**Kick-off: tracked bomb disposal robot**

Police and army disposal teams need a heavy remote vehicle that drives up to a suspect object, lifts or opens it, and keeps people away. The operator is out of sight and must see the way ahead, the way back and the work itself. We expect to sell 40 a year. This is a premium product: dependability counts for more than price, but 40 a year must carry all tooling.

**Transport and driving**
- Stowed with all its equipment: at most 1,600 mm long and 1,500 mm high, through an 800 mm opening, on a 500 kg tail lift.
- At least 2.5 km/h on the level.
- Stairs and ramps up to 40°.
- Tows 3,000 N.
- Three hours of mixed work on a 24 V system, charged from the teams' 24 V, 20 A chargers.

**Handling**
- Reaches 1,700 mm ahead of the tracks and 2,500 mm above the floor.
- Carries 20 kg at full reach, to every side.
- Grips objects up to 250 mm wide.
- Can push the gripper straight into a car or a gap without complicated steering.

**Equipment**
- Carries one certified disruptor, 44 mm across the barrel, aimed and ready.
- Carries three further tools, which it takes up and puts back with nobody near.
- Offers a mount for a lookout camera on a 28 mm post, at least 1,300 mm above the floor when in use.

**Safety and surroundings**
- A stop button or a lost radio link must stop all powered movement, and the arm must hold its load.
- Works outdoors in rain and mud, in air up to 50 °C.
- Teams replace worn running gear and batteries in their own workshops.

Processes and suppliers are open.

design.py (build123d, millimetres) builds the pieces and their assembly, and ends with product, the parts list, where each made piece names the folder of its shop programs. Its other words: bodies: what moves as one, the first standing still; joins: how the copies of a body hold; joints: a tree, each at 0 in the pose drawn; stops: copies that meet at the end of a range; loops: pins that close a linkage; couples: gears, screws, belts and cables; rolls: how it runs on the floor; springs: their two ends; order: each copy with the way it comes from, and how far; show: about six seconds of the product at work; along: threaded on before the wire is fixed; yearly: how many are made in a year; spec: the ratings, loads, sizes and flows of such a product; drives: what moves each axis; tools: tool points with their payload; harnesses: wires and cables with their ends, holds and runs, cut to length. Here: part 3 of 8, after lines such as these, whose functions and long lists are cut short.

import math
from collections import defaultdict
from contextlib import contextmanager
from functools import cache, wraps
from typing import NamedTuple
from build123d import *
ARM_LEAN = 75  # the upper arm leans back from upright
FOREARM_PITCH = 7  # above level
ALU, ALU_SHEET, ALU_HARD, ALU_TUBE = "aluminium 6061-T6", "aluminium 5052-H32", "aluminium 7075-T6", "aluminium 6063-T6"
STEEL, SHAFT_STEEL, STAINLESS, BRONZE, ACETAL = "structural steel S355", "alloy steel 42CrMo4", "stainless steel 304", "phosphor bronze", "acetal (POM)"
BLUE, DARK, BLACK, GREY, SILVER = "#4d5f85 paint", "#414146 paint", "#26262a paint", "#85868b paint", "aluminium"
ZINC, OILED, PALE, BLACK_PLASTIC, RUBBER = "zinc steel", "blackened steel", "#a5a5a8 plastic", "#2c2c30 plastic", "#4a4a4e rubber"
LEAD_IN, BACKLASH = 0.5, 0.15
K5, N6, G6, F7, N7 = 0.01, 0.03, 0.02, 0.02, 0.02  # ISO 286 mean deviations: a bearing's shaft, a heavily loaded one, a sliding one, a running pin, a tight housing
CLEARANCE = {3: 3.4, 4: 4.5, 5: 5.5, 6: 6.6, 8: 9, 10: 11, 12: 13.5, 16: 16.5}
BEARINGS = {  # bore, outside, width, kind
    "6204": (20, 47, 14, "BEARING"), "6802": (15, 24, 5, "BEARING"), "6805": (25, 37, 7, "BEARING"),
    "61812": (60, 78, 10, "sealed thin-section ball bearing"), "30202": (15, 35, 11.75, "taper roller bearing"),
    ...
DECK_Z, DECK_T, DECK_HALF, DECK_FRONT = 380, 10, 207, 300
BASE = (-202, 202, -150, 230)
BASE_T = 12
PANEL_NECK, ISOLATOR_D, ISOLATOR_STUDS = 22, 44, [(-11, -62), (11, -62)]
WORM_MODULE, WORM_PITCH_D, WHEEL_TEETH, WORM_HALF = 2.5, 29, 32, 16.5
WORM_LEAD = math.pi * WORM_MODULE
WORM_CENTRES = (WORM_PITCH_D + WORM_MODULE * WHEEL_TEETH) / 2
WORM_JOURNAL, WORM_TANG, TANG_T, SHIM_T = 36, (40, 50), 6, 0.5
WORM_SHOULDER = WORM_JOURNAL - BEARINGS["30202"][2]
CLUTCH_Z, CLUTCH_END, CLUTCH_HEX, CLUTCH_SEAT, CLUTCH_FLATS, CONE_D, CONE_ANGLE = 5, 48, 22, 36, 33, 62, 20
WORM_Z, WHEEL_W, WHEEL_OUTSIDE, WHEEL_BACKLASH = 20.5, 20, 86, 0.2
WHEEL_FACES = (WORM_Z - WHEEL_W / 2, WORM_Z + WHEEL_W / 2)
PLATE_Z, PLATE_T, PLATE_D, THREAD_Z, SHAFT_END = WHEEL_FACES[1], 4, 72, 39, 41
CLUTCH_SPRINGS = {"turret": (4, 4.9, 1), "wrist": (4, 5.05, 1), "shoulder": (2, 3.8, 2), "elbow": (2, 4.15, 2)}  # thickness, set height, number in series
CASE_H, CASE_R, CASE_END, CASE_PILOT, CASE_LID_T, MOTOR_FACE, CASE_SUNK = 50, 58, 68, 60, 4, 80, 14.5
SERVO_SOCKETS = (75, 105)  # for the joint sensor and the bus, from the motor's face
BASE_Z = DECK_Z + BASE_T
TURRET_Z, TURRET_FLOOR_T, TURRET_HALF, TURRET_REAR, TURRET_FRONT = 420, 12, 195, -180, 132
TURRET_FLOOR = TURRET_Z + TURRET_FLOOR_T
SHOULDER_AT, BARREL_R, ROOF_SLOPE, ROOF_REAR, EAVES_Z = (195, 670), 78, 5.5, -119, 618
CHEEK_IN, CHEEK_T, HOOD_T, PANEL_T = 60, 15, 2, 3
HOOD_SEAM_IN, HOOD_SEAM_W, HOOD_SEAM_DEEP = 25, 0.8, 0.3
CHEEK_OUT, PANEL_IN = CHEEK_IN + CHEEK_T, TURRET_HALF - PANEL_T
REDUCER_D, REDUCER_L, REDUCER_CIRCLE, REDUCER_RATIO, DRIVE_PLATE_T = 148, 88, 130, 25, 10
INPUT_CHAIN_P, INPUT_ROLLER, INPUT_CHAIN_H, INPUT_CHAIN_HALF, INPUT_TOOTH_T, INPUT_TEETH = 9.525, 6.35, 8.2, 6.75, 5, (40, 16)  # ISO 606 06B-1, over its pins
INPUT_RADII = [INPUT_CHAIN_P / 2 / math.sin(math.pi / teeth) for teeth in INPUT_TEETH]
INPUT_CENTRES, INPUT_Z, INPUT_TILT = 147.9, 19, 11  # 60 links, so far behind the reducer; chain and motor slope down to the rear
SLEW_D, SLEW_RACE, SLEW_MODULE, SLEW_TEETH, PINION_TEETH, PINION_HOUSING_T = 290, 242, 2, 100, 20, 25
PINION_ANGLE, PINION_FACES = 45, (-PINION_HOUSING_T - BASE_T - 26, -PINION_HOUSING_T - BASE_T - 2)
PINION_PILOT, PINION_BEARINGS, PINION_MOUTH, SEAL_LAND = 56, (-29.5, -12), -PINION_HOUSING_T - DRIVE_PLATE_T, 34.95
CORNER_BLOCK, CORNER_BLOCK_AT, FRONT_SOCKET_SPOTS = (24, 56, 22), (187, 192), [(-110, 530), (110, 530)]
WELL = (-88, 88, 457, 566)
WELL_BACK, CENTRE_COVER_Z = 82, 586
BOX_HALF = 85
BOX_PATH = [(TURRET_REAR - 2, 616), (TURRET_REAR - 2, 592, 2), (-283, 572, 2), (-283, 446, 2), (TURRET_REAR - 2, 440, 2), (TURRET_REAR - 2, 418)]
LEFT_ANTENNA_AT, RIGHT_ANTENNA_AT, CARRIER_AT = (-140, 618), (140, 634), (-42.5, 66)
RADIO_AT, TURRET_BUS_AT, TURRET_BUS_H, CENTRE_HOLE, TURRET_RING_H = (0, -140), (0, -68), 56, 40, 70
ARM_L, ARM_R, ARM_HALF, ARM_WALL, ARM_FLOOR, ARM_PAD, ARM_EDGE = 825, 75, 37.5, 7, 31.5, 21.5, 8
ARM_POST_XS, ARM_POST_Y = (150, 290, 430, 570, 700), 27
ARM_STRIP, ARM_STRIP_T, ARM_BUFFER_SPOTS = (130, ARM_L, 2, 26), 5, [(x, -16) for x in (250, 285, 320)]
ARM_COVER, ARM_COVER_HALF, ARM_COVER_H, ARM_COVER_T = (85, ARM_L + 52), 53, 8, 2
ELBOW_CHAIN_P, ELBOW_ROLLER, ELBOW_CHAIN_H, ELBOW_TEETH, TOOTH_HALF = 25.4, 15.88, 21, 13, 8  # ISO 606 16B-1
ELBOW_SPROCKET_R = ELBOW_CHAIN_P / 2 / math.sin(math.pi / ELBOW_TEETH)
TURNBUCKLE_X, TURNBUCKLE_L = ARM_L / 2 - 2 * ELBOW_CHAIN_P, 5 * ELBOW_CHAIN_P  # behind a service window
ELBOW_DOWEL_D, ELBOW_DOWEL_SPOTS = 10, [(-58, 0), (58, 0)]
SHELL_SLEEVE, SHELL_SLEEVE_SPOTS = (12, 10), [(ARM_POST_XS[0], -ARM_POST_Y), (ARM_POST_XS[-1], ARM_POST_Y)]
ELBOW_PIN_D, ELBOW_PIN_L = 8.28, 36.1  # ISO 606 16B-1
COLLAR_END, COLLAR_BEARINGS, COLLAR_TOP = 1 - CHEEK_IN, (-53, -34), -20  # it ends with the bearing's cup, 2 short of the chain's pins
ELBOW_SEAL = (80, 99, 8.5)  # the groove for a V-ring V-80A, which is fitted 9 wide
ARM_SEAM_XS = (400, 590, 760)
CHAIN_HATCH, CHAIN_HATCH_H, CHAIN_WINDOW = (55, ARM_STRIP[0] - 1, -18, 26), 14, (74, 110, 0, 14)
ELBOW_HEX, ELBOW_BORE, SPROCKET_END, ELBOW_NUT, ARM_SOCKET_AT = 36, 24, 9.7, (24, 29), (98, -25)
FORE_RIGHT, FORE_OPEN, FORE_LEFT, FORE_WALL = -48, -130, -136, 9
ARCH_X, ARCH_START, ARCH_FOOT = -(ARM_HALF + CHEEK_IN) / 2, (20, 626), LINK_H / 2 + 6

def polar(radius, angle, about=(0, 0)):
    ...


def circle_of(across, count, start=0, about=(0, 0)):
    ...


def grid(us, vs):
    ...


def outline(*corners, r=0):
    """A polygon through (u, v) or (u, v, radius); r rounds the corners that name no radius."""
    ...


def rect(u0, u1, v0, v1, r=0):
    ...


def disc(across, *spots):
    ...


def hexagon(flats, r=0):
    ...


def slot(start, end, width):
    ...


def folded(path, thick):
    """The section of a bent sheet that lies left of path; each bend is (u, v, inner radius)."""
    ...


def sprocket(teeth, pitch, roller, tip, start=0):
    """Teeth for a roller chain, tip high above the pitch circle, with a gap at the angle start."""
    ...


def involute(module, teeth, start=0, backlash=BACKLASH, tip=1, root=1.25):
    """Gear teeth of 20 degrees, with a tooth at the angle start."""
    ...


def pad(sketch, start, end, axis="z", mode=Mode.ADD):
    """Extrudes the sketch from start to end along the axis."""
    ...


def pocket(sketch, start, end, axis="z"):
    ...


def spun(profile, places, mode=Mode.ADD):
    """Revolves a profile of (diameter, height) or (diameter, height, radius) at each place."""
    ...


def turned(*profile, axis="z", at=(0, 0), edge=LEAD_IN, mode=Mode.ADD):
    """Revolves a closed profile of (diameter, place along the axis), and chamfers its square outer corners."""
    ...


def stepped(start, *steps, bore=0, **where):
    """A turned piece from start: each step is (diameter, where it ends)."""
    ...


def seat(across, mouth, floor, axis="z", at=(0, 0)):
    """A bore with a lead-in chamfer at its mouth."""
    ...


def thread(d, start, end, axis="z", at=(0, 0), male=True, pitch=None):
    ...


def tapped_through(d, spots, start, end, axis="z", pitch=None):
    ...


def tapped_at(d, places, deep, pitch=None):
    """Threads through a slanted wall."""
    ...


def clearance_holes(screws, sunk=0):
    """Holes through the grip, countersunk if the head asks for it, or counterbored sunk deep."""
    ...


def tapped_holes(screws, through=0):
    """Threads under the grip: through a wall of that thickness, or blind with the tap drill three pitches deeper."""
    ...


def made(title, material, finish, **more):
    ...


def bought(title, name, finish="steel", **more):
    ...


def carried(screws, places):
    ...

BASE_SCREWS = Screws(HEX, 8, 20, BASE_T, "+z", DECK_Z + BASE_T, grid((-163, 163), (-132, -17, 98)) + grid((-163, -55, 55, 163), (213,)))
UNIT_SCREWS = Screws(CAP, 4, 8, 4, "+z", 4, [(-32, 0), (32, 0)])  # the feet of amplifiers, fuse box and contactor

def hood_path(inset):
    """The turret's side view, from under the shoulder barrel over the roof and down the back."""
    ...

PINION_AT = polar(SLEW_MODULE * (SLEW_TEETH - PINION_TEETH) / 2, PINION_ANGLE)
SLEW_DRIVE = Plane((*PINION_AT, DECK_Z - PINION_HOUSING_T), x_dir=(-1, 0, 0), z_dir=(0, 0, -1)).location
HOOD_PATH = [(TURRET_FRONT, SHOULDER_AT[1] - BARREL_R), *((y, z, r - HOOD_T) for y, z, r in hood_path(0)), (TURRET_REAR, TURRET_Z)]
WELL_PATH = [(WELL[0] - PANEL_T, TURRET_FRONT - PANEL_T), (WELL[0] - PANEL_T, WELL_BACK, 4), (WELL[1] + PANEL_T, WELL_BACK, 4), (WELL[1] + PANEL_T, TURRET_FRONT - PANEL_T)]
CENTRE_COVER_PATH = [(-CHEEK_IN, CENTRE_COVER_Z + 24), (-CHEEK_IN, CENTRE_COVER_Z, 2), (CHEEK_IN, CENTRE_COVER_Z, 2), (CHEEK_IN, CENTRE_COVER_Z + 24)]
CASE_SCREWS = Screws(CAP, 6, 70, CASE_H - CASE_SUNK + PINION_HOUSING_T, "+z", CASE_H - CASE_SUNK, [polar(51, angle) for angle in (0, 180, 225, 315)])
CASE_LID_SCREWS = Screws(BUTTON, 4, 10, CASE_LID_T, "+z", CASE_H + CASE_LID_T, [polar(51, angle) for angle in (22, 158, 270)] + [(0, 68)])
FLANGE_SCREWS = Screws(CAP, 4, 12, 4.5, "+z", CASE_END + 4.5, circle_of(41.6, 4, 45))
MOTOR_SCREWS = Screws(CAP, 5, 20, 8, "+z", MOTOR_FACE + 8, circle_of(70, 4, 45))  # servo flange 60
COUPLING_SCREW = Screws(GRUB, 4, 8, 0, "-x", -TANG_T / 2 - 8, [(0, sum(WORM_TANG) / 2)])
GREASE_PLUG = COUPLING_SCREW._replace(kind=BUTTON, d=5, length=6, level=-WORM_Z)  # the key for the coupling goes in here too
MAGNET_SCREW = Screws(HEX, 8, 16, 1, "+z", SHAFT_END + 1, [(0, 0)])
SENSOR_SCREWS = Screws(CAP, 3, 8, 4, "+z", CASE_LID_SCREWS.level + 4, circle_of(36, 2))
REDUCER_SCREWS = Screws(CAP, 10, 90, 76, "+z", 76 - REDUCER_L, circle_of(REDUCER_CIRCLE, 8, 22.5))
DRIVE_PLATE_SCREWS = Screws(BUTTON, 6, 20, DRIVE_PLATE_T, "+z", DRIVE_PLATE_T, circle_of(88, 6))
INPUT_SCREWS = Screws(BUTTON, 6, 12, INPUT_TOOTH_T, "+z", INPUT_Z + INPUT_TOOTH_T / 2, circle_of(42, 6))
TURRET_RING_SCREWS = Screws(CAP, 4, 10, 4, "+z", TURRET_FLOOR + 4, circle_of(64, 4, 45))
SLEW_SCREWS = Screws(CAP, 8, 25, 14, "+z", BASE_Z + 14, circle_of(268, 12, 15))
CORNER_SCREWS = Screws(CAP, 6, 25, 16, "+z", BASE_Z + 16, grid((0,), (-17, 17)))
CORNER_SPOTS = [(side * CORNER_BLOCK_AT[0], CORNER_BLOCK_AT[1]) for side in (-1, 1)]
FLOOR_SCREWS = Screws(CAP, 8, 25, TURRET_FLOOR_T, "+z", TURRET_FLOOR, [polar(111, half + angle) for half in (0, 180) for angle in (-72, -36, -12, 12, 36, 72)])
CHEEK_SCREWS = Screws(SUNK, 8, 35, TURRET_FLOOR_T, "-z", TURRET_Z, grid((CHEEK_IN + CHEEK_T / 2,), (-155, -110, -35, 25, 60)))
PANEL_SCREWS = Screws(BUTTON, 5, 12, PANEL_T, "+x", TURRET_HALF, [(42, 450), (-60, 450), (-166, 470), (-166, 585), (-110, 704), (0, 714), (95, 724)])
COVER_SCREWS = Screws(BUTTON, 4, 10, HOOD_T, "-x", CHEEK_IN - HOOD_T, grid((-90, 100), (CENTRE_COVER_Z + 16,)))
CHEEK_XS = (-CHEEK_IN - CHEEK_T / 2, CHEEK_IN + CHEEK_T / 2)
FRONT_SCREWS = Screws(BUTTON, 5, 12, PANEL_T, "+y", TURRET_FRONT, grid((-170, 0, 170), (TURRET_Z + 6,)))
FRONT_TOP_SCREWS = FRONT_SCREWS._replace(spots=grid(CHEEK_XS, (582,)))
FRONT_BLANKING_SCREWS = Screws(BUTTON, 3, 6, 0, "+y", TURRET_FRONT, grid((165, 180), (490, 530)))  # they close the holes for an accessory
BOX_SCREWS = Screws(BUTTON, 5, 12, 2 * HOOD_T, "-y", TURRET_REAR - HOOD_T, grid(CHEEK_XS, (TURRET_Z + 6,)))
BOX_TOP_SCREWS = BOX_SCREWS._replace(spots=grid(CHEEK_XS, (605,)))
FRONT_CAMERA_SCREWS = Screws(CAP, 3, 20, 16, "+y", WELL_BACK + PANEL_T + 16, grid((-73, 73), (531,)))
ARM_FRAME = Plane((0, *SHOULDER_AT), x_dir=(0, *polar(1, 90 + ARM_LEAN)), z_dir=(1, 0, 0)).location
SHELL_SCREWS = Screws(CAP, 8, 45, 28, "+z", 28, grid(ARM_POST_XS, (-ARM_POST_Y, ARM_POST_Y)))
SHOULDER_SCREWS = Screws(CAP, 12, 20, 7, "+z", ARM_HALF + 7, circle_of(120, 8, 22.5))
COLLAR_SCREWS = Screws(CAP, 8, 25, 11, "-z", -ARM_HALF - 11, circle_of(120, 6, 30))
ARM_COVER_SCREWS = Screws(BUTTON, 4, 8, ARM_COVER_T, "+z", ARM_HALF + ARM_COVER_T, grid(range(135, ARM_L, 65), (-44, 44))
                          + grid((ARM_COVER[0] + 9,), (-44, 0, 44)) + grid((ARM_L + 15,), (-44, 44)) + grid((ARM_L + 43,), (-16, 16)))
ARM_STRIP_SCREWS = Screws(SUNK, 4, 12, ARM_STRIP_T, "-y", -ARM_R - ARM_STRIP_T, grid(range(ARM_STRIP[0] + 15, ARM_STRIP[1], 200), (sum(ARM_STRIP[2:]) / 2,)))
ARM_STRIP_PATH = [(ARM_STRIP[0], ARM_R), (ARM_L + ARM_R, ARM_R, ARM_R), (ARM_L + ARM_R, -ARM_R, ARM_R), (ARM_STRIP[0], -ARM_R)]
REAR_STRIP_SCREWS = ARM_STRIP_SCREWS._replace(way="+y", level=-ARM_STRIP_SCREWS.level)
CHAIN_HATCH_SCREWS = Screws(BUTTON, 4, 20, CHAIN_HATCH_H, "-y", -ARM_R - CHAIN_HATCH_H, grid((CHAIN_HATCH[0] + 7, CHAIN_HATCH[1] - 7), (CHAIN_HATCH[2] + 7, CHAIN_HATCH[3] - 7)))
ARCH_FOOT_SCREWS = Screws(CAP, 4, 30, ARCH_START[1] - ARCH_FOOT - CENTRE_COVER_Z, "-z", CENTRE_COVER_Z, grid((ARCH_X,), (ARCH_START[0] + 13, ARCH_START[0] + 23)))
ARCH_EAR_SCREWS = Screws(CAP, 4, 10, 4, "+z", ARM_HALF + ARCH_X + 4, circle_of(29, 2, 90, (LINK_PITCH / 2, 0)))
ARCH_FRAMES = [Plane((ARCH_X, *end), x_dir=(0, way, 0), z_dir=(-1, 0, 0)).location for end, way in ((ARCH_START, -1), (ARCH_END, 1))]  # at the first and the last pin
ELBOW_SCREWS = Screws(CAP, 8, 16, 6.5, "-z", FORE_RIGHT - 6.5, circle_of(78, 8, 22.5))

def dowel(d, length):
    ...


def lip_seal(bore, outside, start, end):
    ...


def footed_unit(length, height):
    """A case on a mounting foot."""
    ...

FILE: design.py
# ---------------------------------------------------------------- Worm set and slip clutch

@made("Worm", SHAFT_STEEL, "steel")
def make_worm():  # single start, right hand
    pitch, slope = WORM_PITCH_D / 2, math.tan(math.radians(20))
    half = lambda radius: WORM_LEAD / 4 + (radius - pitch) * slope
    root, crest = pitch - 1.25 * WORM_MODULE, pitch + WORM_MODULE + 0.5
    gap = outline((root, -half(root)), (crest, -half(crest)), (crest, half(crest)), (root, half(root))).moved(Plane.XZ.location)
    path = Edge.make_helix(WORM_LEAD, WORM_LEAD, pitch)
    with BuildPart() as worm:
        worm_blank()
        groove = sweep(gap.face(), path, is_frenet=True, mode=Mode.PRIVATE)
        for turn in range(-4, 4):
            add(groove.moved(Pos(0, 0, turn * WORM_LEAD)), mode=Mode.SUBTRACT)
    return worm.part


def worm_blank():
    crest, run_out = WORM_PITCH_D + 2 * WORM_MODULE, WORM_HALF + 7
    stepped(-WORM_JOURNAL + 0.5, (15 + K5, -WORM_SHOULDER), (20, WORM_SHOULDER), (15 + K5, WORM_JOURNAL), (14, WORM_TANG[1]))
    turned((20, -run_out), (crest, -WORM_HALF), (crest, WORM_HALF), (20, run_out), (0, run_out), (0, -run_out), edge=0)
    for side in (-1, 1):
        pocket(rect(side * TANG_T / 2, side * 10, -10, 10), *WORM_TANG)


@bought("Worm shim", "shim ring DIN 988, 25 x 35, 0.3 to 0.7 thick", material="spring steel")
def make_worm_shim():  # chosen to leave the worm 0.02 of end play
    with BuildPart() as shim:
        stepped(WORM_JOURNAL, (34.9, WORM_JOURNAL + SHIM_T), bore=25, edge=0)
    return shim.part


def on_cone(z):
    """A corner of a turned profile on the clutch's cone."""
    return CONE_D - 2 * (z - WHEEL_FACES[0]) * math.tan(math.radians(CONE_ANGLE)), z


def wheel_gap(z):
    """The gap that the worm's thread rolls out of the wheel, z off the middle of the throat."""
    pitch, slope, advance = WORM_PITCH_D / 2, math.tan(math.radians(20)), WORM_MODULE / 2
    crest, floor = (math.sqrt((pitch + deep * WORM_MODULE) ** 2 - z ** 2) for deep in (1, 1.25))
    foot, edges, corners = pitch - 1.1 * WORM_MODULE, [], []
    for side in (-1, 1):
        flank = []
        for depth in (foot, (foot + crest) / 2, crest):  # from the worm's axis toward the wheel's
            radius = math.hypot(depth, z)
            along = side * (WORM_LEAD / 4 + WHEEL_BACKLASH / 2 - (radius - pitch) * slope) + advance * math.atan2(z, depth)
            contact = (depth - pitch) / (side * slope * depth / radius + advance * z / radius ** 2)
            angle = math.degrees(math.atan2(contact, WORM_CENTRES - depth) - (contact - along) / (WORM_CENTRES - pitch))
            flank.append((*polar(math.hypot(contact, WORM_CENTRES - depth), angle), WORM_Z + z))
        root = (*polar(WORM_CENTRES - floor, angle), WORM_Z + z)
        edges += [Edge.make_three_point_arc(*flank), Edge.make_line(flank[-1], root)]
        corners.append((flank[0], root))
    return Face(Wire.combine([*edges, *(Edge.make_line(*ends) for ends in zip(*corners))])[0])


@bought("Worm wheel", "throated worm wheel DIN 3975, module 2.5, 32 teeth, for a right-hand single-start ZA worm of 29, CuSn12, finish-bored", "bronze", material=BRONZE)
def make_worm_wheel():  # in line contact: 300 MPa at the rated 70 N m and 375 when the turret's clutch slips, where the bronze bears 425 (DIN 3996)
    with BuildPart() as wheel:
        turned(*map(on_cone, WHEEL_FACES), (WHEEL_OUTSIDE, WHEEL_FACES[1]), (WHEEL_OUTSIDE, WHEEL_FACES[0]), edge=0)
        with Locations((0, 0, WORM_Z)):
            Torus(WORM_CENTRES, WORM_PITCH_D / 2 - WORM_MODULE, mode=Mode.SUBTRACT)
        gap = loft([wheel_gap(WHEEL_W * k / 6) for k in range(-3, 4)], mode=Mode.PRIVATE).solid()
        add([gap.rotate(Axis.Z, (k + 0.5) * 360 / WHEEL_TEETH) for k in range(WHEEL_TEETH)], mode=Mode.SUBTRACT)
    return wheel.part


def clutch_body():
    """The cone, and a seat and thread with two flats for the pressure plate."""
    foot, tip, seat_d = on_cone(WHEEL_FACES[0] - 1), on_cone(WHEEL_FACES[1] - 1.5), CLUTCH_SEAT - 0.1
    turned((0, CLUTCH_Z), (foot[0], CLUTCH_Z), foot, tip, (seat_d, tip[1]), (seat_d, THREAD_Z - 2), (33, THREAD_Z - 2), (33, THREAD_Z), (35, THREAD_Z),
           (35, CLUTCH_END), (0, CLUTCH_END))
    thread(35, THREAD_Z, CLUTCH_END, pitch=1.5)
    for side in (-1, 1):
        pocket(rect(side * CLUTCH_FLATS / 2, side * 20, -20, 20), PLATE_Z - 1, CLUTCH_END)


@made("Clutch hub", SHAFT_STEEL, "steel")
def make_clutch_hub():
    with BuildPart() as hub:
        clutch_body()
        seat(28, CLUTCH_END, MAGNET_SCREW.level)
        pocket(hexagon(CLUTCH_HEX), CLUTCH_Z, CLUTCH_END)
    return hub.part


@made("Pressure plate", "steel C45", "steel")
def make_pressure_plate():
    with BuildPart() as plate:
        stepped(PLATE_Z, (PLATE_D, PLATE_Z + PLATE_T), bore=CLUTCH_SEAT + 0.3, edge=0)
        for side in (-1, 1):
            pad(rect(side * (CLUTCH_FLATS / 2 + 0.12), side * 20, -10, 10), PLATE_Z, PLATE_Z + PLATE_T)
    return plate.part


def clutch_spring(joint):
    thick, high, _ = CLUTCH_SPRINGS[joint]
    with BuildPart() as spring:
        turned((36, high - thick), (67, 0), (71, 0), (71, thick), (40, high), (36, high), edge=0)
    return spring.part


@bought("Wrist clutch spring", "disc spring DIN 2093 A 71, 71 x 36 x 4, free height 5.6, set to 9.8 kN", OILED, material="spring steel")
def make_wrist_clutch_spring():
    return clutch_spring("wrist")


@bought("Turret clutch spring", "disc spring DIN 2093 A 71, 71 x 36 x 4, free height 5.6, set to 12.5 kN", OILED, material="spring steel")
def make_turret_clutch_spring():
    return clutch_spring("turret")


@bought("Arm clutch spring", "disc spring DIN 2093 C 71, 71 x 36 x 2, free height 4.6, set to 3.3 kN", OILED, material="spring steel")
def make_arm_clutch_spring():
    return clutch_spring("shoulder")


@bought("Elbow clutch spring", "disc spring DIN 2093 C 71, 71 x 36 x 2, free height 4.6, set to 2.1 kN", OILED, material="spring steel")
def make_elbow_clutch_spring():
    return clutch_spring("elbow")


def locknut(d, pitch, across, start, end, notch=5):
    with BuildPart() as nut:
        stepped(start, (across, end), bore=d, edge=0)
        pocket(disc(notch, *circle_of(across, 4)), start, end)
        thread(d, start, end, male=False, pitch=pitch)
    return nut.part


@bought("Clutch nut", "thin self-locking slotted nut M35 x 1.5", OILED, material="steel C45")
def make_clutch_nut():
    return locknut(35, 1.5, 52, 0, 6)


@bought("Magnet screw", "flanged screw M8 x 16 with sensor magnet", material="stainless steel 304")
def make_magnet_screw():
    level = MAGNET_SCREW.level
    with BuildPart() as screw:
        stepped(level - MAGNET_SCREW.length, (8, level), (27, level + 3))
        pad(hexagon(13), level + 3, level + 10)
        thread(8, level, level - MAGNET_SCREW.length)
    return screw.part


@bought("Joint sensor", "multi-turn absolute magnetic angle sensor, 5 V, sealed", BLACK_PLASTIC, grams=20)
def make_joint_sensor():
    with BuildPart() as sensor:
        pad(slot((-9, 0), (9, 0), 30), CASE_LID_SCREWS.level, CASE_LID_SCREWS.level + 8)
        clearance_holes(SENSOR_SCREWS, 4)
    return sensor.part


def worm_place(hand):
    return Plane((0, WORM_CENTRES, WORM_Z), x_dir=(0, -1, 0), z_dir=(hand, 0, 0)).location


def case_outline(hand):
    top = WORM_CENTRES + WORM_Z
    corners = [(-CASE_R, -CASE_R, CASE_R), (CASE_R, -CASE_R, CASE_R), (CASE_R, 20, 12), (CASE_END, 32, 0), (CASE_END, top, 0), (-42, top, 10), (-CASE_R, 30, 20)]
    return outline(*((hand * u, v, r) for u, v, r in corners))


def worm_case(hand):
    """The motor lies toward +x (hand 1) or -x (hand -1)."""
    with BuildPart() as case:
        pad(case_outline(hand), 0, CASE_H)
        seat(88, CASE_H, CLUTCH_Z - 1)
        pocket(disc(CASE_PILOT), 0, CLUTCH_Z)
        seat(35, hand * CASE_END, -hand * WORM_JOURNAL, "x", (WORM_CENTRES, WORM_Z))
        clearance_holes(CASE_SCREWS, CASE_SUNK)
        tapped_holes(CASE_LID_SCREWS)
        tapped_holes(FLANGE_SCREWS._replace(way="+x" if hand > 0 else "-x", level=hand * FLANGE_SCREWS.level).shifted(WORM_CENTRES, WORM_Z))
        tapped_at(GREASE_PLUG.d, [worm_place(hand) * place for place in GREASE_PLUG.places()], 4)
    return case.part


@made("Worm case", ALU, SILVER)
def make_worm_case():
    return worm_case(1)


@made("Shoulder worm case", ALU, SILVER)
def make_shoulder_worm_case():
    return worm_case(-1)


@made("Worm case lid", ALU_SHEET, SILVER)
def make_worm_case_lid():
    with BuildPart() as lid:
        pad(case_outline(1), CASE_H, CASE_LID_SCREWS.level)
        pocket(disc(20), CASE_H, CASE_LID_SCREWS.level)
        clearance_holes(CASE_LID_SCREWS)
        tapped_holes(SENSOR_SCREWS, CASE_LID_T)
    return lid.part


@made("Motor flange", ALU, SILVER)
def make_motor_flange():  # z along the worm
    nose = WORM_JOURNAL + SHIM_T
    with BuildPart() as flange:
        pad(rect(-30, 30, -30, 30, r=4), CASE_END, MOTOR_FACE)
        turned((0, nose), (33.9, nose), (34.9, nose + LEAD_IN), (34.9, CASE_END), (0, CASE_END), edge=0)
        pocket(disc(28), WORM_JOURNAL, MOTOR_FACE)
        pocket(disc(CLEARANCE[GREASE_PLUG.d], *GREASE_PLUG.spots), -18, 0, "x")
        seat(50, MOTOR_FACE, MOTOR_FACE - 3)
        clearance_holes(FLANGE_SCREWS, 4.5)
        tapped_holes(MOTOR_SCREWS, MOTOR_FACE - CASE_END)
    return flange.part


def servo_case(length):
    with BuildPart() as case:
        pad(rect(-30, 30, -30, 30, r=4), MOTOR_FACE, MOTOR_SCREWS.level)
        pad(outline(*circle_of(60 / math.cos(math.pi / 8), 8, 22.5)), MOTOR_SCREWS.level, MOTOR_FACE + length)
        pad(disc(49.96), MOTOR_FACE - 2.5, MOTOR_FACE)
        stepped(MOTOR_FACE - 3, (14.1, MOTOR_FACE + 10), (30.1, MOTOR_FACE + 60), edge=0, mode=Mode.SUBTRACT)
        clearance_holes(MOTOR_SCREWS)
        for along, half in zip(SERVO_SOCKETS, (4, 8)):
            pad(rect(-half, half, MOTOR_FACE + along - 8, MOTOR_FACE + along + 8), 29, 32, "x")
    return case.part


def coupled_rotor(face):
    """A motor's rotor, with a slotted coupling for the worm's tang."""
    with BuildPart() as rotor:
        stepped(WORM_TANG[0] + 0.5, (24, WORM_TANG[1] + 10), (14, face + 10.05), (30, face + 59.95))
        pocket(rect(-TANG_T / 2 - 0.02, TANG_T / 2 + 0.02, -13, 13), WORM_TANG[0], WORM_TANG[1] + 1)
        tapped_through(4, COUPLING_SCREW.spots, -12, -TANG_T / 2, "x")
    return rotor.part


ARM_MOTOR = "servo motor 24 V 400 W, 3000 rpm, flange 60, with spring brake, encoder, CAN amplifier and coupling"
SLEW_MOTOR = "servo gear motor 24 V 200 W, 7:1, flange 60, with spring brake, encoder, CAN amplifier and coupling"
REDUCER = "heavy-duty planetary reducer 25:1, two stages, 1300 N m at 2 rpm, 2000 peak, with taper rollers and splined shaft ISO 14 8 x 42 x 48"


@bought("Arm motor", ARM_MOTOR, BLACK, grams=1500)
def make_arm_motor():
    return servo_case(150)


@bought("Arm motor rotor", ARM_MOTOR, grams=370)
def make_arm_motor_rotor():
    return coupled_rotor(MOTOR_FACE)


@bought("Turret motor", SLEW_MOTOR, BLACK, grams=1400)
def make_turret_motor():
    return servo_case(122)


@bought("Turret motor rotor", SLEW_MOTOR, grams=370)
def make_turret_motor_rotor():
    return coupled_rotor(MOTOR_FACE)


def splines(play=0):
    """ISO 14, 8 x 42 x 48."""
    half, corners = 4 - play, []
    for angle in range(0, 360, 45):
        for radius, side in ((21, -1), (24, -1), (24, 1), (21, 1)):
            corners.append(polar(half, angle + 90 * side, polar(radius - play, angle)))
    return corners


def spline_lead_in(mouth, way):
    turned((0, mouth), (49, mouth), (40, mouth + way * 4.5), (0, mouth + way * 4.5), edge=0, mode=Mode.SUBTRACT)


def clutch_shaft(start):
    """From its teeth: a land for the seal, a seat for both bearings, and a hexagon for the clutch hub."""
    stepped(start, (SEAL_LAND, PINION_BEARINGS[0]), (30 + K5, CLUTCH_Z - 1))
    pad(hexagon(CLUTCH_HEX - 0.06, r=2), CLUTCH_Z - 1, SHAFT_END)
    tapped_holes(MAGNET_SCREW)


@bought("Reducer", REDUCER, "steel", grams=7600)
def make_reducer():
    with BuildPart() as case:
        stepped(-REDUCER_L - CHEEK_T, (99.96, -REDUCER_L), (REDUCER_D, 0), (CASE_PILOT, DRIVE_PLATE_T - 2))
        stepped(-REDUCER_L - CHEEK_T, (60.1, -80), (80.1, -40), (52.1, -25), (56.1, -10), (52.1, DRIVE_PLATE_T), edge=0, mode=Mode.SUBTRACT)
        clearance_holes(REDUCER_SCREWS, -REDUCER_SCREWS.level)
        tapped_holes(DRIVE_PLATE_SCREWS)
    return case.part


@bought("Reducer output", REDUCER, "steel", grams=2550)
def make_reducer_output():
    shoulder = -REDUCER_L - CHEEK_T - 2
    with BuildPart() as shaft:
        stepped(shoulder, (60, -79.95), (80, -40.05))
        pad(outline(*((*corner, radius) for corner, radius in zip(splines(0.04), (0, 1, 1, 0) * 8))), shoulder - 34, shoulder)
        turned((0, shoulder - 40), (35, shoulder - 40), (41.5, shoulder - 36), (41.5, shoulder), (0, shoulder), edge=0)
    return shaft.part


@bought("Reducer input", REDUCER, "steel", grams=900)
def make_reducer_input():
    with BuildPart() as flange:
        stepped(-39.95, (52, -24.95), (56, -10.05), (52, INPUT_Z - INPUT_TOOTH_T / 2), (24, INPUT_Z + 2))
        tapped_holes(INPUT_SCREWS)
    return flange.part


@made("Drive plate", ALU, SILVER)
def make_drive_plate():  # it hangs the worm set beside the reducer; the left one is turned over
    clutch = (-INPUT_CENTRES, 0)
    with BuildPart() as plate:
        pad(slot(clutch, (0, 0), 2 * CASE_R + 4), 0, DRIVE_PLATE_T)
        pocket(disc(CASE_PILOT + 0.3), 0, DRIVE_PLATE_T)
        pocket(disc(PINION_PILOT + 0.3, clutch), 0, DRIVE_PLATE_T)
        clearance_holes(DRIVE_PLATE_SCREWS)
        tapped_through(CASE_SCREWS.d, carried(CASE_SCREWS, [Pos(*clutch) * Rot(0, 0, 180)]).spots, 0, DRIVE_PLATE_T)
    return plate.part


@made("Input sprocket", "steel C45", OILED)
def make_input_sprocket():
    faces = (INPUT_Z - INPUT_TOOTH_T / 2, INPUT_Z + INPUT_TOOTH_T / 2)
    with BuildPart() as wheel:
        pad(sprocket(INPUT_TEETH[0], INPUT_CHAIN_P, INPUT_ROLLER, 2), *faces)
        pocket(disc(24.3), *faces)
        clearance_holes(INPUT_SCREWS)
    return wheel.part


@made("Sprocket shaft", SHAFT_STEEL, "steel")
def make_sprocket_shaft():
    back = INPUT_TOOTH_T / 2 - INPUT_Z - PINION_HOUSING_T
    with BuildPart() as shaft:
        clutch_shaft(back - 1)
        pad(sprocket(INPUT_TEETH[1], INPUT_CHAIN_P, INPUT_ROLLER, 2), back - INPUT_TOOTH_T, back)
    return shaft.part

@bought("Input chain", "roller chain ISO 606 06B-1, 60 links", OILED, grams=235)
def make_input_chain():  # 1150 N when the clutch slips, and it breaks at 8900
    (large, small), clutch, inside = INPUT_RADII, (-INPUT_CENTRES, 0), INPUT_TOOTH_T / 2 + 0.35
    leaves = math.degrees(math.acos((small - large) / INPUT_CENTRES))

    def band(grow):
        far, near = [polar(large + grow, a) for a in (-leaves, 0, leaves)], [polar(small + grow, a, clutch) for a in (leaves, 180, -leaves)]
        return Sketch([Face(Wire([Edge.make_three_point_arc(*far), Edge.make_line(far[2], near[0]), Edge.make_three_point_arc(*near), Edge.make_line(near[2], far[0])]))])

    wraps = [polar(large, k * 360 / INPUT_TEETH[0]) for k in range(12)], [polar(small, 180 - k * 360 / INPUT_TEETH[1], clutch) for k in range(4)]
    start, end = (Vector(wrap[-1]) for wrap in wraps)
    rollers = [*wraps[0], *wraps[1], *(tuple(start + (end - start) * k / 16)[:2] for k in range(1, 16))]
    with BuildPart() as chain:
        for side in (-1, 1):
            pad(band(INPUT_CHAIN_H / 2), side * inside, side * INPUT_CHAIN_HALF)
        pocket(band(-INPUT_CHAIN_H / 2), -INPUT_CHAIN_HALF, INPUT_CHAIN_HALF)
        pad(disc(INPUT_ROLLER, *rollers, *((u, -v) for u, v in rollers if v > 1)), -inside, inside)
    return chain.part


# ---------------------------------------------------------------- Turret

SLEWING_RING = "four-point slewing ring bearing 290 x 196 x 28, sealed, 100 inner teeth of module 2"


@made("Turret base", ALU, DARK)
def make_turret_base():
    with BuildPart() as base:
        pad(rect(*BASE, r=12), DECK_Z, BASE_Z)
        pocket(disc(CENTRE_HOLE), DECK_Z, BASE_Z)  # for the slip ring's stem
        seat(PINION_PILOT, DECK_Z, BASE_Z, at=PINION_AT)
        clearance_holes(BASE_SCREWS)
        tapped_holes(SLEW_SCREWS, BASE_T)
        for spot in CORNER_SPOTS:
            tapped_holes(CORNER_SCREWS.shifted(*spot), BASE_T)
        tapped_through(6, [tuple((SLEW_DRIVE * Pos(*spot)).position)[:2] for spot in CASE_SCREWS.spots], DECK_Z, BASE_Z)
    return base.part


@bought("Centre grommet", "push-in cable grommet 40 x 32 x 12", RUBBER, material="rubber NBR")
def make_centre_grommet():
    with BuildPart() as grommet:
        stepped(-BASE_T, (CENTRE_HOLE + 0.4, 0), (CENTRE_HOLE + 6, 2), bore=CENTRE_HOLE - 8)
    return grommet.part


TURRET_RING = "slip ring 54, 2 ways 60 A, 4 ways 5 A and a coaxial way of 75 ohms"


@bought("Turret slip ring", TURRET_RING, BLACK, grams=380)
def make_turret_slip_ring():
    with BuildPart() as case:
        stepped(TURRET_FLOOR, (74, TURRET_RING_SCREWS.level), (54, TURRET_FLOOR + TURRET_RING_H))
        stepped(TURRET_FLOOR, (33.1, TURRET_FLOOR + 8), (40.1, TURRET_FLOOR + 60), edge=0, mode=Mode.SUBTRACT)
        clearance_holes(TURRET_RING_SCREWS)
    return case.part


@bought("Turret slip ring stem", TURRET_RING, BLACK_PLASTIC, grams=220)
def make_turret_slip_ring_stem():  # the grommet in the base holds it still
    with BuildPart() as stem:
        stepped(DECK_Z, (33, TURRET_FLOOR + 8.05), (40, TURRET_FLOOR + 59.95))
    return stem.part


@made("Corner block", ALU, BLACK)
def make_corner_block():
    wide, long, high = CORNER_BLOCK
    with BuildPart() as block:
        pad(rect(-wide / 2, wide / 2, -long / 2, long / 2, r=4), BASE_Z, BASE_Z + high)
        clearance_holes(CORNER_SCREWS, high - CORNER_SCREWS.grip)
    return block.part


@bought("Slewing ring outer", SLEWING_RING, grams=3600)
def make_slewing_ring_outer():
    middle = (BASE_Z + TURRET_Z) / 2
    with BuildPart() as ring:
        turned((SLEW_RACE, BASE_Z), (SLEW_D, BASE_Z), (SLEW_D, TURRET_Z - 3), (SLEW_RACE, TURRET_Z - 3), (SLEW_RACE, middle + 3), (SLEW_RACE + 6, middle),
               (SLEW_RACE, middle - 3), edge=0)
        clearance_holes(SLEW_SCREWS, 11)
    return ring.part


@bought("Slewing ring gear", SLEWING_RING, grams=2700)
def make_slewing_ring_gear():
    middle, race = (BASE_Z + TURRET_Z) / 2, SLEW_RACE - 0.2
    with BuildPart() as ring:
        turned((0, BASE_Z + 2), (race, BASE_Z + 2), (race, middle - 3), (race + 6, middle), (race, middle + 3), (race, TURRET_Z), (0, TURRET_Z), edge=0)
        pocket(involute(SLEW_MODULE, SLEW_TEETH, PINION_ANGLE, backlash=-0.1, tip=1.25, root=0.9), BASE_Z, TURRET_Z)
        tapped_holes(FLOOR_SCREWS)
    return ring.part


@made("Turret pinion", SHAFT_STEEL, "steel")
def make_turret_pinion():
    with BuildPart() as pinion:
        clutch_shaft(PINION_MOUTH - 1)
        pad(disc(34.5), PINION_FACES[1], PINION_MOUTH)
        pad(involute(SLEW_MODULE, PINION_TEETH, 180 - PINION_ANGLE), *PINION_FACES)
    return pinion.part


@made("Pinion housing", ALU, SILVER)
def make_pinion_housing():  # the bearings stand back to back against its rib
    back, bore, rib = -PINION_HOUSING_T, 47 - N7, (PINION_BEARINGS[0] + BEARINGS["32906"][2], PINION_BEARINGS[1])
    with BuildPart() as housing:
        turned((bore, PINION_MOUTH), (PINION_PILOT - 0.04, PINION_MOUTH), (PINION_PILOT - 0.04, back), (2 * CASE_R, back), (2 * CASE_R, 0), (CASE_PILOT - 0.04, 0),
               (CASE_PILOT - 0.04, CLUTCH_Z - 1), (bore, CLUTCH_Z - 1), (bore, rib[1]), (41, rib[1]), (41, rib[0]), (bore, rib[0]))
        clearance_holes(CASE_SCREWS)
    return housing.part


@bought("Pinion seal", "lip seal 35 x 47 x 4.5", RUBBER, material="rubber NBR")
def make_pinion_seal():
    return lip_seal(SEAL_LAND, 47, PINION_MOUTH, PINION_MOUTH + 4.5)


@made("Pinion collar", SHAFT_STEEL, "steel")
def make_pinion_collar():  # the magnet screw sets the pinion's bearings through it
    with BuildPart() as collar:
        stepped(0, (35, CLUTCH_Z), bore=30.1)
    return collar.part


@made("Turret floor", ALU, DARK)
def make_turret_floor():
    with BuildPart() as floor:
        pad(rect(-PANEL_IN, PANEL_IN, TURRET_REAR + HOOD_T, TURRET_FRONT - PANEL_T, r=5), TURRET_Z, TURRET_FLOOR)
        pocket(disc(CENTRE_HOLE), TURRET_Z, TURRET_FLOOR)
        tapped_holes(TURRET_RING_SCREWS, TURRET_FLOOR_T)
        clearance_holes(FLOOR_SCREWS)
        for x in CHEEK_XS:
            clearance_holes(CHEEK_SCREWS.shifted(x - CHEEK_XS[1]))
        tapped_holes(FRONT_SCREWS)
        tapped_holes(BOX_SCREWS)
        for spot in (RADIO_AT, TURRET_BUS_AT):
            tapped_holes(UNIT_SCREWS.shifted(*spot, TURRET_FLOOR))
    return floor.part


@made("Turret cheek", ALU, DARK)
def make_turret_cheek():
    rim, front, notch = hood_path(HOOD_T + 0.5), TURRET_FRONT - PANEL_T, WELL[3] + 7
    with BuildPart() as cheek:
        pad(outline((rim[-1][0], TURRET_FLOOR), (WELL_BACK - 4, TURRET_FLOOR), (WELL_BACK - 4, notch, 6), (front, notch), (front, rim[0][1]), *rim),
            CHEEK_IN, CHEEK_OUT, "x")
        pocket(rect(-140, -30, 470, 580, r=15), CHEEK_IN, CHEEK_OUT, "x")  # cable window
        seat(100, CHEEK_OUT, CHEEK_IN, "x", SHOULDER_AT)
        tapped_through(REDUCER_SCREWS.d, circle_of(REDUCER_CIRCLE, 8, INPUT_TILT + 22.5, SHOULDER_AT), CHEEK_OUT, CHEEK_IN, "x")
        tapped_through(6, PANEL_SCREWS.spots, CHEEK_OUT, CHEEK_IN, "x")
        tapped_holes(COVER_SCREWS, CHEEK_T)
        tapped_holes(CHEEK_SCREWS)
        for screws in (FRONT_TOP_SCREWS, BOX_TOP_SCREWS):
            tapped_holes(screws._replace(spots=screws.spots[1:]))
    return cheek.part


@made("Hood post", ALU, SILVER)
def make_hood_post():
    length = PANEL_IN - CHEEK_OUT
    with BuildPart() as post:
        stepped(-12, (6, -2), (4.6, 0), (14, length))
        thread(6, -2, -12)
        tapped_holes(PANEL_SCREWS._replace(way="+z", level=length + PANEL_T, spots=[(0, 0)]))
        pocket(disc(4.5, (0, length - 30)), -7, 7, "x")  # for a tommy bar
    return post.part


@made("Turret hood", ALU_SHEET, DARK)
def make_turret_hood():
    half = (PANEL_IN - CHEEK_IN) / 2
    seam = [HOOD_PATH[0], *((y, z, BARREL_R - HOOD_SEAM_DEEP) for y, z, _ in HOOD_PATH[1:3]), HOOD_PATH[3][:2]]
    with BuildPart() as hood:
        pad(folded(HOOD_PATH, HOOD_T), -half, half, "x")
        for x in (HOOD_SEAM_IN - half, half - HOOD_SEAM_IN):
            pocket(folded(seam, HOOD_SEAM_DEEP), x - HOOD_SEAM_W / 2, x + HOOD_SEAM_W / 2, "x")  # the seams round the barrel are engraved
        for screws in (BOX_SCREWS, BOX_TOP_SCREWS):
            clearance_holes(screws._replace(spots=grid((CHEEK_T / 2 - half, half - CHEEK_T / 2), (screws.spots[0][1],))))
    return hood.part


def turret_panel(antenna):
    with BuildPart() as panel:
        pad(outline((TURRET_REAR, TURRET_Z), (TURRET_FRONT, TURRET_Z), HOOD_PATH[0], *hood_path(0)), PANEL_IN, TURRET_HALF, "x")
        clearance_holes(PANEL_SCREWS)
        pocket(disc(12.3, antenna), TURRET_HALF, PANEL_IN, "x")
    return panel.part


@made("Left turret panel", ALU_SHEET, DARK)
def make_left_turret_panel():
    return turret_panel(LEFT_ANTENNA_AT)


@made("Right turret panel", ALU_SHEET, DARK)
def make_right_turret_panel():
    return turret_panel(RIGHT_ANTENNA_AT)


@made("Turret front", ALU_SHEET, DARK)
def make_turret_front():
    faces = (TURRET_FRONT - PANEL_T, TURRET_FRONT, "y")
    with BuildPart() as front:
        pad(rect(-PANEL_IN, PANEL_IN, TURRET_Z, SHOULDER_AT[1] - BARREL_R + 1), *faces)
        pocket(rect(*WELL, r=3), *faces)
        pocket(rect(-CHEEK_IN - 0.3, CHEEK_IN + 0.3, CENTRE_COVER_Z - 0.3, SHOULDER_AT[1]), *faces)  # the centre cover drains over this edge
        clearance_holes(FRONT_SCREWS)
        clearance_holes(FRONT_TOP_SCREWS)
        tapped_holes(FRONT_BLANKING_SCREWS, PANEL_T)
        pocket(disc(16.3, *FRONT_SOCKET_SPOTS), *faces)
    return front.part


@bought("Turret socket", "sealed circular socket with cap, M16 x 1", SILVER, grams=25)
def make_turret_socket():
    with BuildPart() as socket:
        stepped(-8, (16, 0), (24, 3), (15, 7), (19, 16))
        thread(16, 0, -8, pitch=1)
    return socket.part


@made("Camera well", ALU_SHEET, BLACK)
def make_camera_well():
    with BuildPart() as well:
        pad(folded(WELL_PATH, PANEL_T), *WELL[2:])
        tapped_holes(FRONT_CAMERA_SCREWS, PANEL_T)
        pocket(disc(16, (0, FRONT_CAMERA_SCREWS.spots[0][1])), WELL_BACK, WELL_BACK + PANEL_T, "y")  # for the camera's lead
    return well.part


@made("Camera well end", ALU_SHEET, BLACK)
def make_camera_well_end():
    with BuildPart() as end:
        pad(outline(*((*p[:2], p[2] + PANEL_T) if len(p) > 2 else p for p in WELL_PATH)), 0, PANEL_T)
    return end.part


@bought("Front camera", "front drive camera with two lamps, 24 V 12 W, IP67", BLACK_PLASTIC, grams=450)
def make_front_camera():
    back, z = WELL_BACK + PANEL_T, FRONT_CAMERA_SCREWS.spots[0][1]
    with BuildPart() as camera:
        pad(rect(-80, 80, z - 26, z + 26, r=6), back, back + 32, "y")
        for x in (-48, 0, 48):
            turned((0, back + 32), (36, back + 32), (36, back + 39), (30, back + 39), (30, back + 36), (0, back + 36), axis="y", at=(x, z))
        for x in (-48, 48):
            pad(disc(4, *circle_of(44, 4, 45, (x, z))), back + 32, back + 33.5, "y")  # screw heads
        clearance_holes(FRONT_CAMERA_SCREWS, 16)
    return camera.part


@made("Centre cover", ALU_SHEET, DARK)
def make_centre_cover():
    with BuildPart() as cover:
        pad(folded(CENTRE_COVER_PATH, HOOD_T), TURRET_REAR + HOOD_T, TURRET_FRONT + 3, "y")
        pocket(disc(CLEARANCE[4], *COVER_SCREWS.spots), -CHEEK_IN, CHEEK_IN, "x")
        pocket(disc(PANEL_NECK + 0.3, CARRIER_AT), CENTRE_COVER_Z + HOOD_T, CENTRE_COVER_Z)
        clearance_holes(ARCH_FOOT_SCREWS)
    return cover.part


@made("Gutter seal", "foam", RUBBER)
def make_gutter_seal():  # closed-cell EPDM: it shuts the centre cover's rear end above the radio
    half, floor = CHEEK_IN - HOOD_T, CENTRE_COVER_Z + HOOD_T
    with BuildPart() as seal:
        pad(rect(-half, half, floor, floor + 22, r=2), TURRET_REAR - 1.9, TURRET_REAR + 5.1, "y")
    return seal.part


@bought("Carrier socket", "sealed narrow angled bulkhead socket, 6 poles of 16 A, 4 of 5 A and a coaxial one, M22 neck", BLACK_PLASTIC, grams=35)
def make_carrier_socket():
    with BuildPart() as socket:
        stepped(-10, (PANEL_NECK, 0), (25, 8))
        pad(rect(-15, 3.5, -8, 12.5, r=2), 3, ARCH_START[1] + 10 - CENTRE_COVER_Z - HOOD_T)
        thread(PANEL_NECK, 0, -10, pitch=1.5)
    return socket.part


@made("Radio box", ALU_SHEET, DARK)
def make_radio_box():
    with BuildPart() as box:
        pad(folded(BOX_PATH, HOOD_T), -BOX_HALF, BOX_HALF, "x")
        clearance_holes(BOX_SCREWS)
        clearance_holes(BOX_TOP_SCREWS)
    return box.part


@made("Radio box side", ALU_SHEET, DARK)
def make_radio_box_side():
    top, upper, lower, bottom = (p[:2] for p in BOX_PATH[1:5])
    with BuildPart() as side:
        pad(outline((TURRET_REAR, top[1]), (*upper, 4), (*lower, 4), (TURRET_REAR, bottom[1])), 0, HOOD_T, "x")
    return side.part


@bought("Radio", "data and video radio with four-way video switch, 24 V 15 W, CAN", GREY, grams=1100)
def make_radio():
    with BuildPart() as radio:
        pad(rect(-38, 38, -25, 25, r=3), 0, 4)
        pad(outline((25, 4), (25, 100), (-125, 100), (-125, 22), (-25, 22), (-25, 4)), -26, 26, "x")
        clearance_holes(UNIT_SCREWS)
    return radio.part


@bought("Turret bus block", "power distributor 24 V 60 A with electronic fuses 21 A, 15 A, 12 A, 2 x 9 A and 3 x 2 A and a CAN hub", BLACK_PLASTIC, grams=260)
def make_turret_bus_block():
    return footed_unit(56, TURRET_BUS_H)


def antenna_foot():
    """z outward from the panel, x up."""
    stepped(-6.5, (12, 0), (40, 4), (18, 26))
    thread(12, 0, -6.5, pitch=1)


@bought("Video antenna", "video antenna on a swivel foot, M12 x 1, folded down", BLACK_PLASTIC, grams=110)
def make_video_antenna():
    with BuildPart() as antenna:
        antenna_foot()
        stepped(-110, (12, -48), (18, -14), (24, 22), axis="x", at=(0, 26))
    return antenna.part


@bought("Data antenna", "whip antenna in a guard ring, M12 x 1", BLACK_PLASTIC, grams=90)
def make_data_antenna():
    with BuildPart() as antenna:
        antenna_foot()
        stepped(-40, (12, -14), (20, 14), (5, 170), axis="x", at=(0, 32))
        stepped(-14, (60, 14), bore=54, axis="x", at=(0, 36))
    return antenna.part


# ---------------------------------------------------------------- Upper arm

def arm_shell(side):
    """One half of the box: a pocket with thick floors at both ends, and posts between the chain's strands."""
    room = ARM_R - ARM_WALL
    with BuildPart() as shell:
        pad(slot((0, 0), (ARM_L, 0), 2 * ARM_R), 0, side * ARM_HALF)
        fillet(shell.edges().group_by(Axis.Z)[-1 if side > 0 else 0], ARM_EDGE)
        pocket(slot((0, 0), (ARM_L, 0), 2 * room), 0, side * ARM_PAD)
        pocket(rect(78, ARM_L - (52 if side > 0 else 58), -room, room, r=12), 0, side * ARM_FLOOR)
        pad(disc(20, *SHELL_SCREWS.spots), 0, side * ARM_FLOOR)
        for spot in SHELL_SLEEVE_SPOTS:
            seat(SHELL_SLEEVE[0], 0, side * (SHELL_SLEEVE[1] / 2 + 0.5 * (side > 0)), at=spot)
        tapped_holes(CHAIN_HATCH_SCREWS._replace(spots=[spot for spot in CHAIN_HATCH_SCREWS.spots if spot[1] * side > 0]), ARM_WALL)
        for x in ARM_SEAM_XS:
            for start, end in ((-ARM_R, ARM_R),) if side < 0 else ((-ARM_R, -ARM_COVER_HALF), (ARM_COVER_HALF, ARM_R)):
                pocket(slot((x, start), (x, end), 3.2), side * ARM_HALF, side * (ARM_HALF - 0.6))  # the cross seams are milled grooves
    return shell.part


@made("Right arm shell", ALU, DARK)
def make_right_arm_shell():
    elbow = (ARM_L, 0)
    with BuildPart() as shell:
        add(arm_shell(1))
        pad(disc(70, elbow), TOOTH_HALF + 0.5, ARM_PAD)
        seat(70, ARM_HALF, ARM_PAD)
        pocket(disc(55 - N7, elbow), ARM_HALF, 10)
        pocket(disc(49, elbow), 0, ARM_HALF)
        pocket(slot((ARM_L - 80, 0), elbow, 22), 25, ARM_HALF)  # cable way
        for start, end in (*((x + 22, x + 112) for x in ARM_POST_XS[:4]), (ARM_L - 108, ARM_L - 56)):
            pocket(rect(start, end, -30, 30, r=12), ARM_FLOOR, ARM_HALF)  # service windows
        pocket(rect(TURNBUCKLE_X - 22, TURNBUCKLE_X + 22, -49, 49, r=10), ARM_FLOOR, ARM_HALF)  # a tommy bar swings 60 degrees here
        pocket(rect(*CHAIN_WINDOW), -ARM_R, ARM_WALL - ARM_R, "y")  # the chain is oiled here
        clearance_holes(SHELL_SCREWS, ARM_HALF - SHELL_SCREWS.level)
        tapped_holes(SHOULDER_SCREWS, ARM_HALF - ARM_PAD)
        tapped_holes(ARM_STRIP_SCREWS, ARM_WALL)
        tapped_holes(REAR_STRIP_SCREWS, ARM_WALL)
        for spot in ARM_COVER_SCREWS.spots:
            tapped_holes(ARM_COVER_SCREWS._replace(spots=[spot]), ARM_HALF - ARM_FLOOR if spot[0] < ARM_L - 52 else 0)
    return shell.part


@made("Left arm shell", ALU, DARK)
def make_left_arm_shell():
    elbow = (ARM_L, 0)
    with BuildPart() as shell:
        add(arm_shell(-1))
        pad(disc(80, elbow), 3 - ARM_PAD, -ARM_PAD)
        seat(100, -ARM_HALF, -ARM_PAD)
        seat(68 - N7, -ARM_HALF, -ARM_PAD, at=elbow)
        pocket(disc(62, elbow), 0, -ARM_HALF)
        stepped(-ARM_HALF, (ELBOW_SEAL[1], ELBOW_SEAL[2] - ARM_HALF), bore=ELBOW_SEAL[0], at=elbow, edge=0, mode=Mode.SUBTRACT)
        for spot in SHELL_SCREWS.spots:
            tapped_holes(SHELL_SCREWS._replace(spots=[spot], grip=SHELL_SCREWS.grip + SHELL_SLEEVE[1] / 2 * (spot in SHELL_SLEEVE_SPOTS)))
        tapped_holes(COLLAR_SCREWS, ARM_HALF - ARM_PAD)
        tapped_through(6, ARM_BUFFER_SPOTS, -ARM_R, ARM_WALL - ARM_R, "y")
        pocket(disc(PANEL_NECK + 0.3, ARM_SOCKET_AT), -ARM_HALF, -ARM_FLOOR)
        tapped_through(ARCH_EAR_SCREWS.d, carried(ARCH_EAR_SCREWS, [ARM_FRAME.inverse() * ARCH_FRAMES[1]]).spots, -ARM_HALF, -ARM_FLOOR)
    return shell.part


@bought("Shell sleeve", "dowel sleeve 12 m6 x 9 x 10", material="steel C45")
def make_shell_sleeve():  # two of them bring the shells' bores into line
    across, long = SHELL_SLEEVE
    with BuildPart() as sleeve:
        stepped(-long / 2, (across + K5, long / 2), bore=CLEARANCE[8], edge=0.4)
    return sleeve.part


@bought("Elbow seal", "axial lip seal, V-ring V-80A, 11 wide free", RUBBER, material="rubber NBR")
def make_elbow_seal():  # its lip runs on the elbow shaft's flange
    bore, _, deep = ELBOW_SEAL
    body = deep - 6.8
    with BuildPart() as seal:
        turned((bore - 1, deep), (bore + 8, deep), (bore + 12, body), (bore + 5, body), (bore + 14, 0), (bore + 13, -0.8), (bore - 1, body - 0.8), edge=0)
    return seal.part


@made("Arm cover", ALU, DARK)
def make_arm_cover():
    (start, end), half, cut, rim, top = ARM_COVER, ARM_COVER_HALF, 30, 16, ARM_HALF + ARM_COVER_H
    with BuildPart() as cover:
        pad(outline((start, -half), (end - cut, -half), (end, cut - half), (end, half - cut), (end - cut, half), (start, half), r=4), ARM_HALF, top)
        pocket(rect(start + rim, end - rim, rim - half, half - rim, r=30), ARM_HALF, top - ARM_COVER_T)  # room for the wires over the elbow
        clearance_holes(ARM_COVER_SCREWS, ARM_COVER_H - ARM_COVER_T)
    return cover.part


@made("Chain hatch", ALU, DARK)
def make_chain_hatch():
    with BuildPart() as hatch:
        pad(rect(*CHAIN_HATCH, r=3), -ARM_R, -ARM_R - CHAIN_HATCH_H, "y")
        clearance_holes(CHAIN_HATCH_SCREWS)
    return hatch.part


@made("Arm strip", ALU_SHEET, DARK)
def make_arm_strip():
    with BuildPart() as strip:
        pad(folded(ARM_STRIP_PATH, ARM_STRIP_T), *ARM_STRIP[2:])
        clearance_holes(ARM_STRIP_SCREWS)
        clearance_holes(REAR_STRIP_SCREWS)
    return strip.part


@bought("Arm buffer", "rubber buffer 15 x 15, M6 stud", RUBBER, grams=10)
def make_arm_buffer():
    with BuildPart() as buffer:
        turned((0, -ARM_WALL), (6, -ARM_WALL), (6, 0), (15, 0), (14, 15, 2), (0, 15), edge=0)
        thread(6, 0, -ARM_WALL)
    return buffer.part


@made("Shoulder hub", SHAFT_STEEL, OILED)
def make_shoulder_hub():
    with BuildPart() as hub:
        stepped(ARM_PAD + 0.5, (69.97, ARM_HALF), (142, SHOULDER_SCREWS.level), (72, CHEEK_IN - 2))
        pocket(outline(*splines()), ARM_PAD, CHEEK_IN)
        spline_lead_in(CHEEK_IN - 2, -1)
        clearance_holes(SHOULDER_SCREWS)
    return hub.part


@made("Shoulder collar", ALU, DARK)
def make_shoulder_collar():  # the bearings stand back to back against its rib
    bore, rib = 85 - N7, (COLLAR_BEARINGS[0] + BEARINGS["32912"][2], COLLAR_BEARINGS[1])
    with BuildPart() as collar:
        turned((bore, COLLAR_TOP), (99.97, COLLAR_TOP), (99.97, -ARM_HALF), (146, -ARM_HALF), (146, COLLAR_END), (bore, COLLAR_END), (bore, rib[0]), (78, rib[0]),
               (78, rib[1]), (bore, rib[1]))
        clearance_holes(COLLAR_SCREWS, 11)
    return collar.part


@bought("Sprocket nut", "self-locking ring nut M60 x 1, ground to 70 across, with face holes", material="steel C45")
def make_sprocket_nut():  # it sets the collar's bearings, and the seal runs on it
    face = COLLAR_BEARINGS[0]
    with BuildPart() as nut:
        stepped(COLLAR_END, (70, face - 0.5), (67, face), bore=60, edge=0)
        pocket(disc(2.5, *circle_of(65, 4)), COLLAR_END, COLLAR_END + 3)
        pocket(disc(61), COLLAR_END, COLLAR_END + 1)
        thread(60, COLLAR_END + 1, face, male=False, pitch=1)
    return nut.part


@bought("Collar seal", "lip seal 70 x 85 x 5", RUBBER, material="rubber NBR")
def make_collar_seal():
    return lip_seal(70, 85, COLLAR_END, COLLAR_END + 5)


def chain_teeth(start):
    pad(sprocket(ELBOW_TEETH, ELBOW_CHAIN_P, ELBOW_ROLLER, 6, start), -TOOTH_HALF, TOOTH_HALF)


@made("Shoulder sprocket", SHAFT_STEEL, "steel")
def make_shoulder_sprocket():
    end, face = 2 - CHEEK_IN, COLLAR_BEARINGS[0]
    with BuildPart() as wheel:
        stepped(end, (60, face + 0.5), (58.4, face + 2.5), (60 + N6, COLLAR_BEARINGS[1] + BEARINGS["32912"][2]), (67, 0))
        thread(60, end, face + 0.5, pitch=1)
        chain_teeth(180)
        pocket(outline(*splines()), -CHEEK_IN, TOOTH_HALF)
        spline_lead_in(end, 1)
    return wheel.part


@made("Elbow sprocket", SHAFT_STEEL, "steel")
def make_elbow_sprocket():
    with BuildPart() as wheel:
        stepped(-ARM_PAD, (52, 0), (46, SPROCKET_END))
        chain_teeth(ARM_LEAN + 90 - FOREARM_PITCH)
        pocket(hexagon(ELBOW_HEX), -ARM_PAD, SPROCKET_END)
    return wheel.part


@bought("Elbow chain", "roller chain ISO 606 16B-1 in two lengths, joined by two wire-locked capstan turnbuckles M14", OILED, grams=4300)
def make_elbow_chain():
    ends, across, step = ((0, 0), (ARM_L, 0)), 2 * ELBOW_SPROCKET_R, 360 / ELBOW_TEETH
    rollers = [polar(ELBOW_SPROCKET_R, start + k * step, end) for end, start in zip(ends, (180, 0)) for k in range(-3, 4)]
    strands, pins = (-ELBOW_SPROCKET_R, ELBOW_SPROCKET_R), [ARM_L / 2 + (k - 15.5) * ELBOW_CHAIN_P for k in range(32)]
    rollers += grid([x for x in pins if abs(x - TURNBUCKLE_X) > TURNBUCKLE_L / 2 - 1], strands)
    start, end = TURNBUCKLE_X - TURNBUCKLE_L / 2, TURNBUCKLE_X + TURNBUCKLE_L / 2
    with BuildPart() as chain:
        for side in (-1, 1):
            pad(slot(*ends, across + ELBOW_CHAIN_H), side * 8.5, side * 16)
        pocket(slot(*ends, across - ELBOW_CHAIN_H), -16, 16)
        pocket(rect(start + 10, end - 10, -ARM_R, ARM_R), -16, 16)
        pad(disc(ELBOW_ROLLER, *rollers), -8.5, 8.5)
        pad(disc(ELBOW_PIN_D, *rollers), -ELBOW_PIN_L / 2, ELBOW_PIN_L / 2)
        for y in strands:  # the elbow's range moves them 204 along the arm
            pad(disc(14, (y, 0)), start, end, "x")
            pad(disc(22, (y, 0)), start + 32, end - 32, "x")
            spun([(0, 6), (5, 6), (5, 12), (0, 12)], [Pos(TURNBUCKLE_X, y) * Rot(angle, 0, 0) for angle in range(0, 360, 60)], Mode.SUBTRACT)
    return chain.part


@bought("Elbow dowel", "ISO2338 10x24")
def make_elbow_dowel():
    return dowel(ELBOW_DOWEL_D, 24)


@made("Elbow shaft", SHAFT_STEEL, OILED)
def make_elbow_shaft():
    with BuildPart() as shaft:
        stepped(FORE_RIGHT - 2, (51.94, FORE_RIGHT), (142, -ARM_HALF - 0.5), (52, 1 - ARM_HALF), (45 + K5, -ARM_PAD))
        pad(hexagon(ELBOW_HEX - 0.06, r=2), -ARM_PAD, 9)
        stepped(8, (35 + K5, ELBOW_NUT[0] - 2), (33.4, ELBOW_NUT[0]), (35, ELBOW_NUT[1]))
        thread(35, *ELBOW_NUT, pitch=1)
        seat(ELBOW_BORE, ELBOW_NUT[1], 0)
        seat(ELBOW_BORE, FORE_RIGHT - 2, 0)
        tapped_holes(ELBOW_SCREWS, 10)
        pocket(disc(ELBOW_DOWEL_D - N7, *ELBOW_DOWEL_SPOTS), FORE_RIGHT, -ARM_HALF)
    return shaft.part


@bought("Elbow nut", "thin self-locking slotted nut M35 x 1", OILED, material="steel C45")
def make_elbow_nut():
    return locknut(35, 1, 41.4, *ELBOW_NUT, notch=3)


@made("Elbow funnel", ALU, SILVER)
def make_elbow_funnel():  # it stands still in the shell, covers nut and shaft, and holds the wires 4 off the bore's edge
    (foot, end), throat, rim = ELBOW_NUT, ELBOW_BORE - 8, 54.9
    with BuildPart() as funnel:
        turned((throat, end + 0.7), (44, end + 0.7), (44, foot), (rim, foot), (rim, end + 4.2), (throat, end + 4.2, 2.5))
    return funnel.part
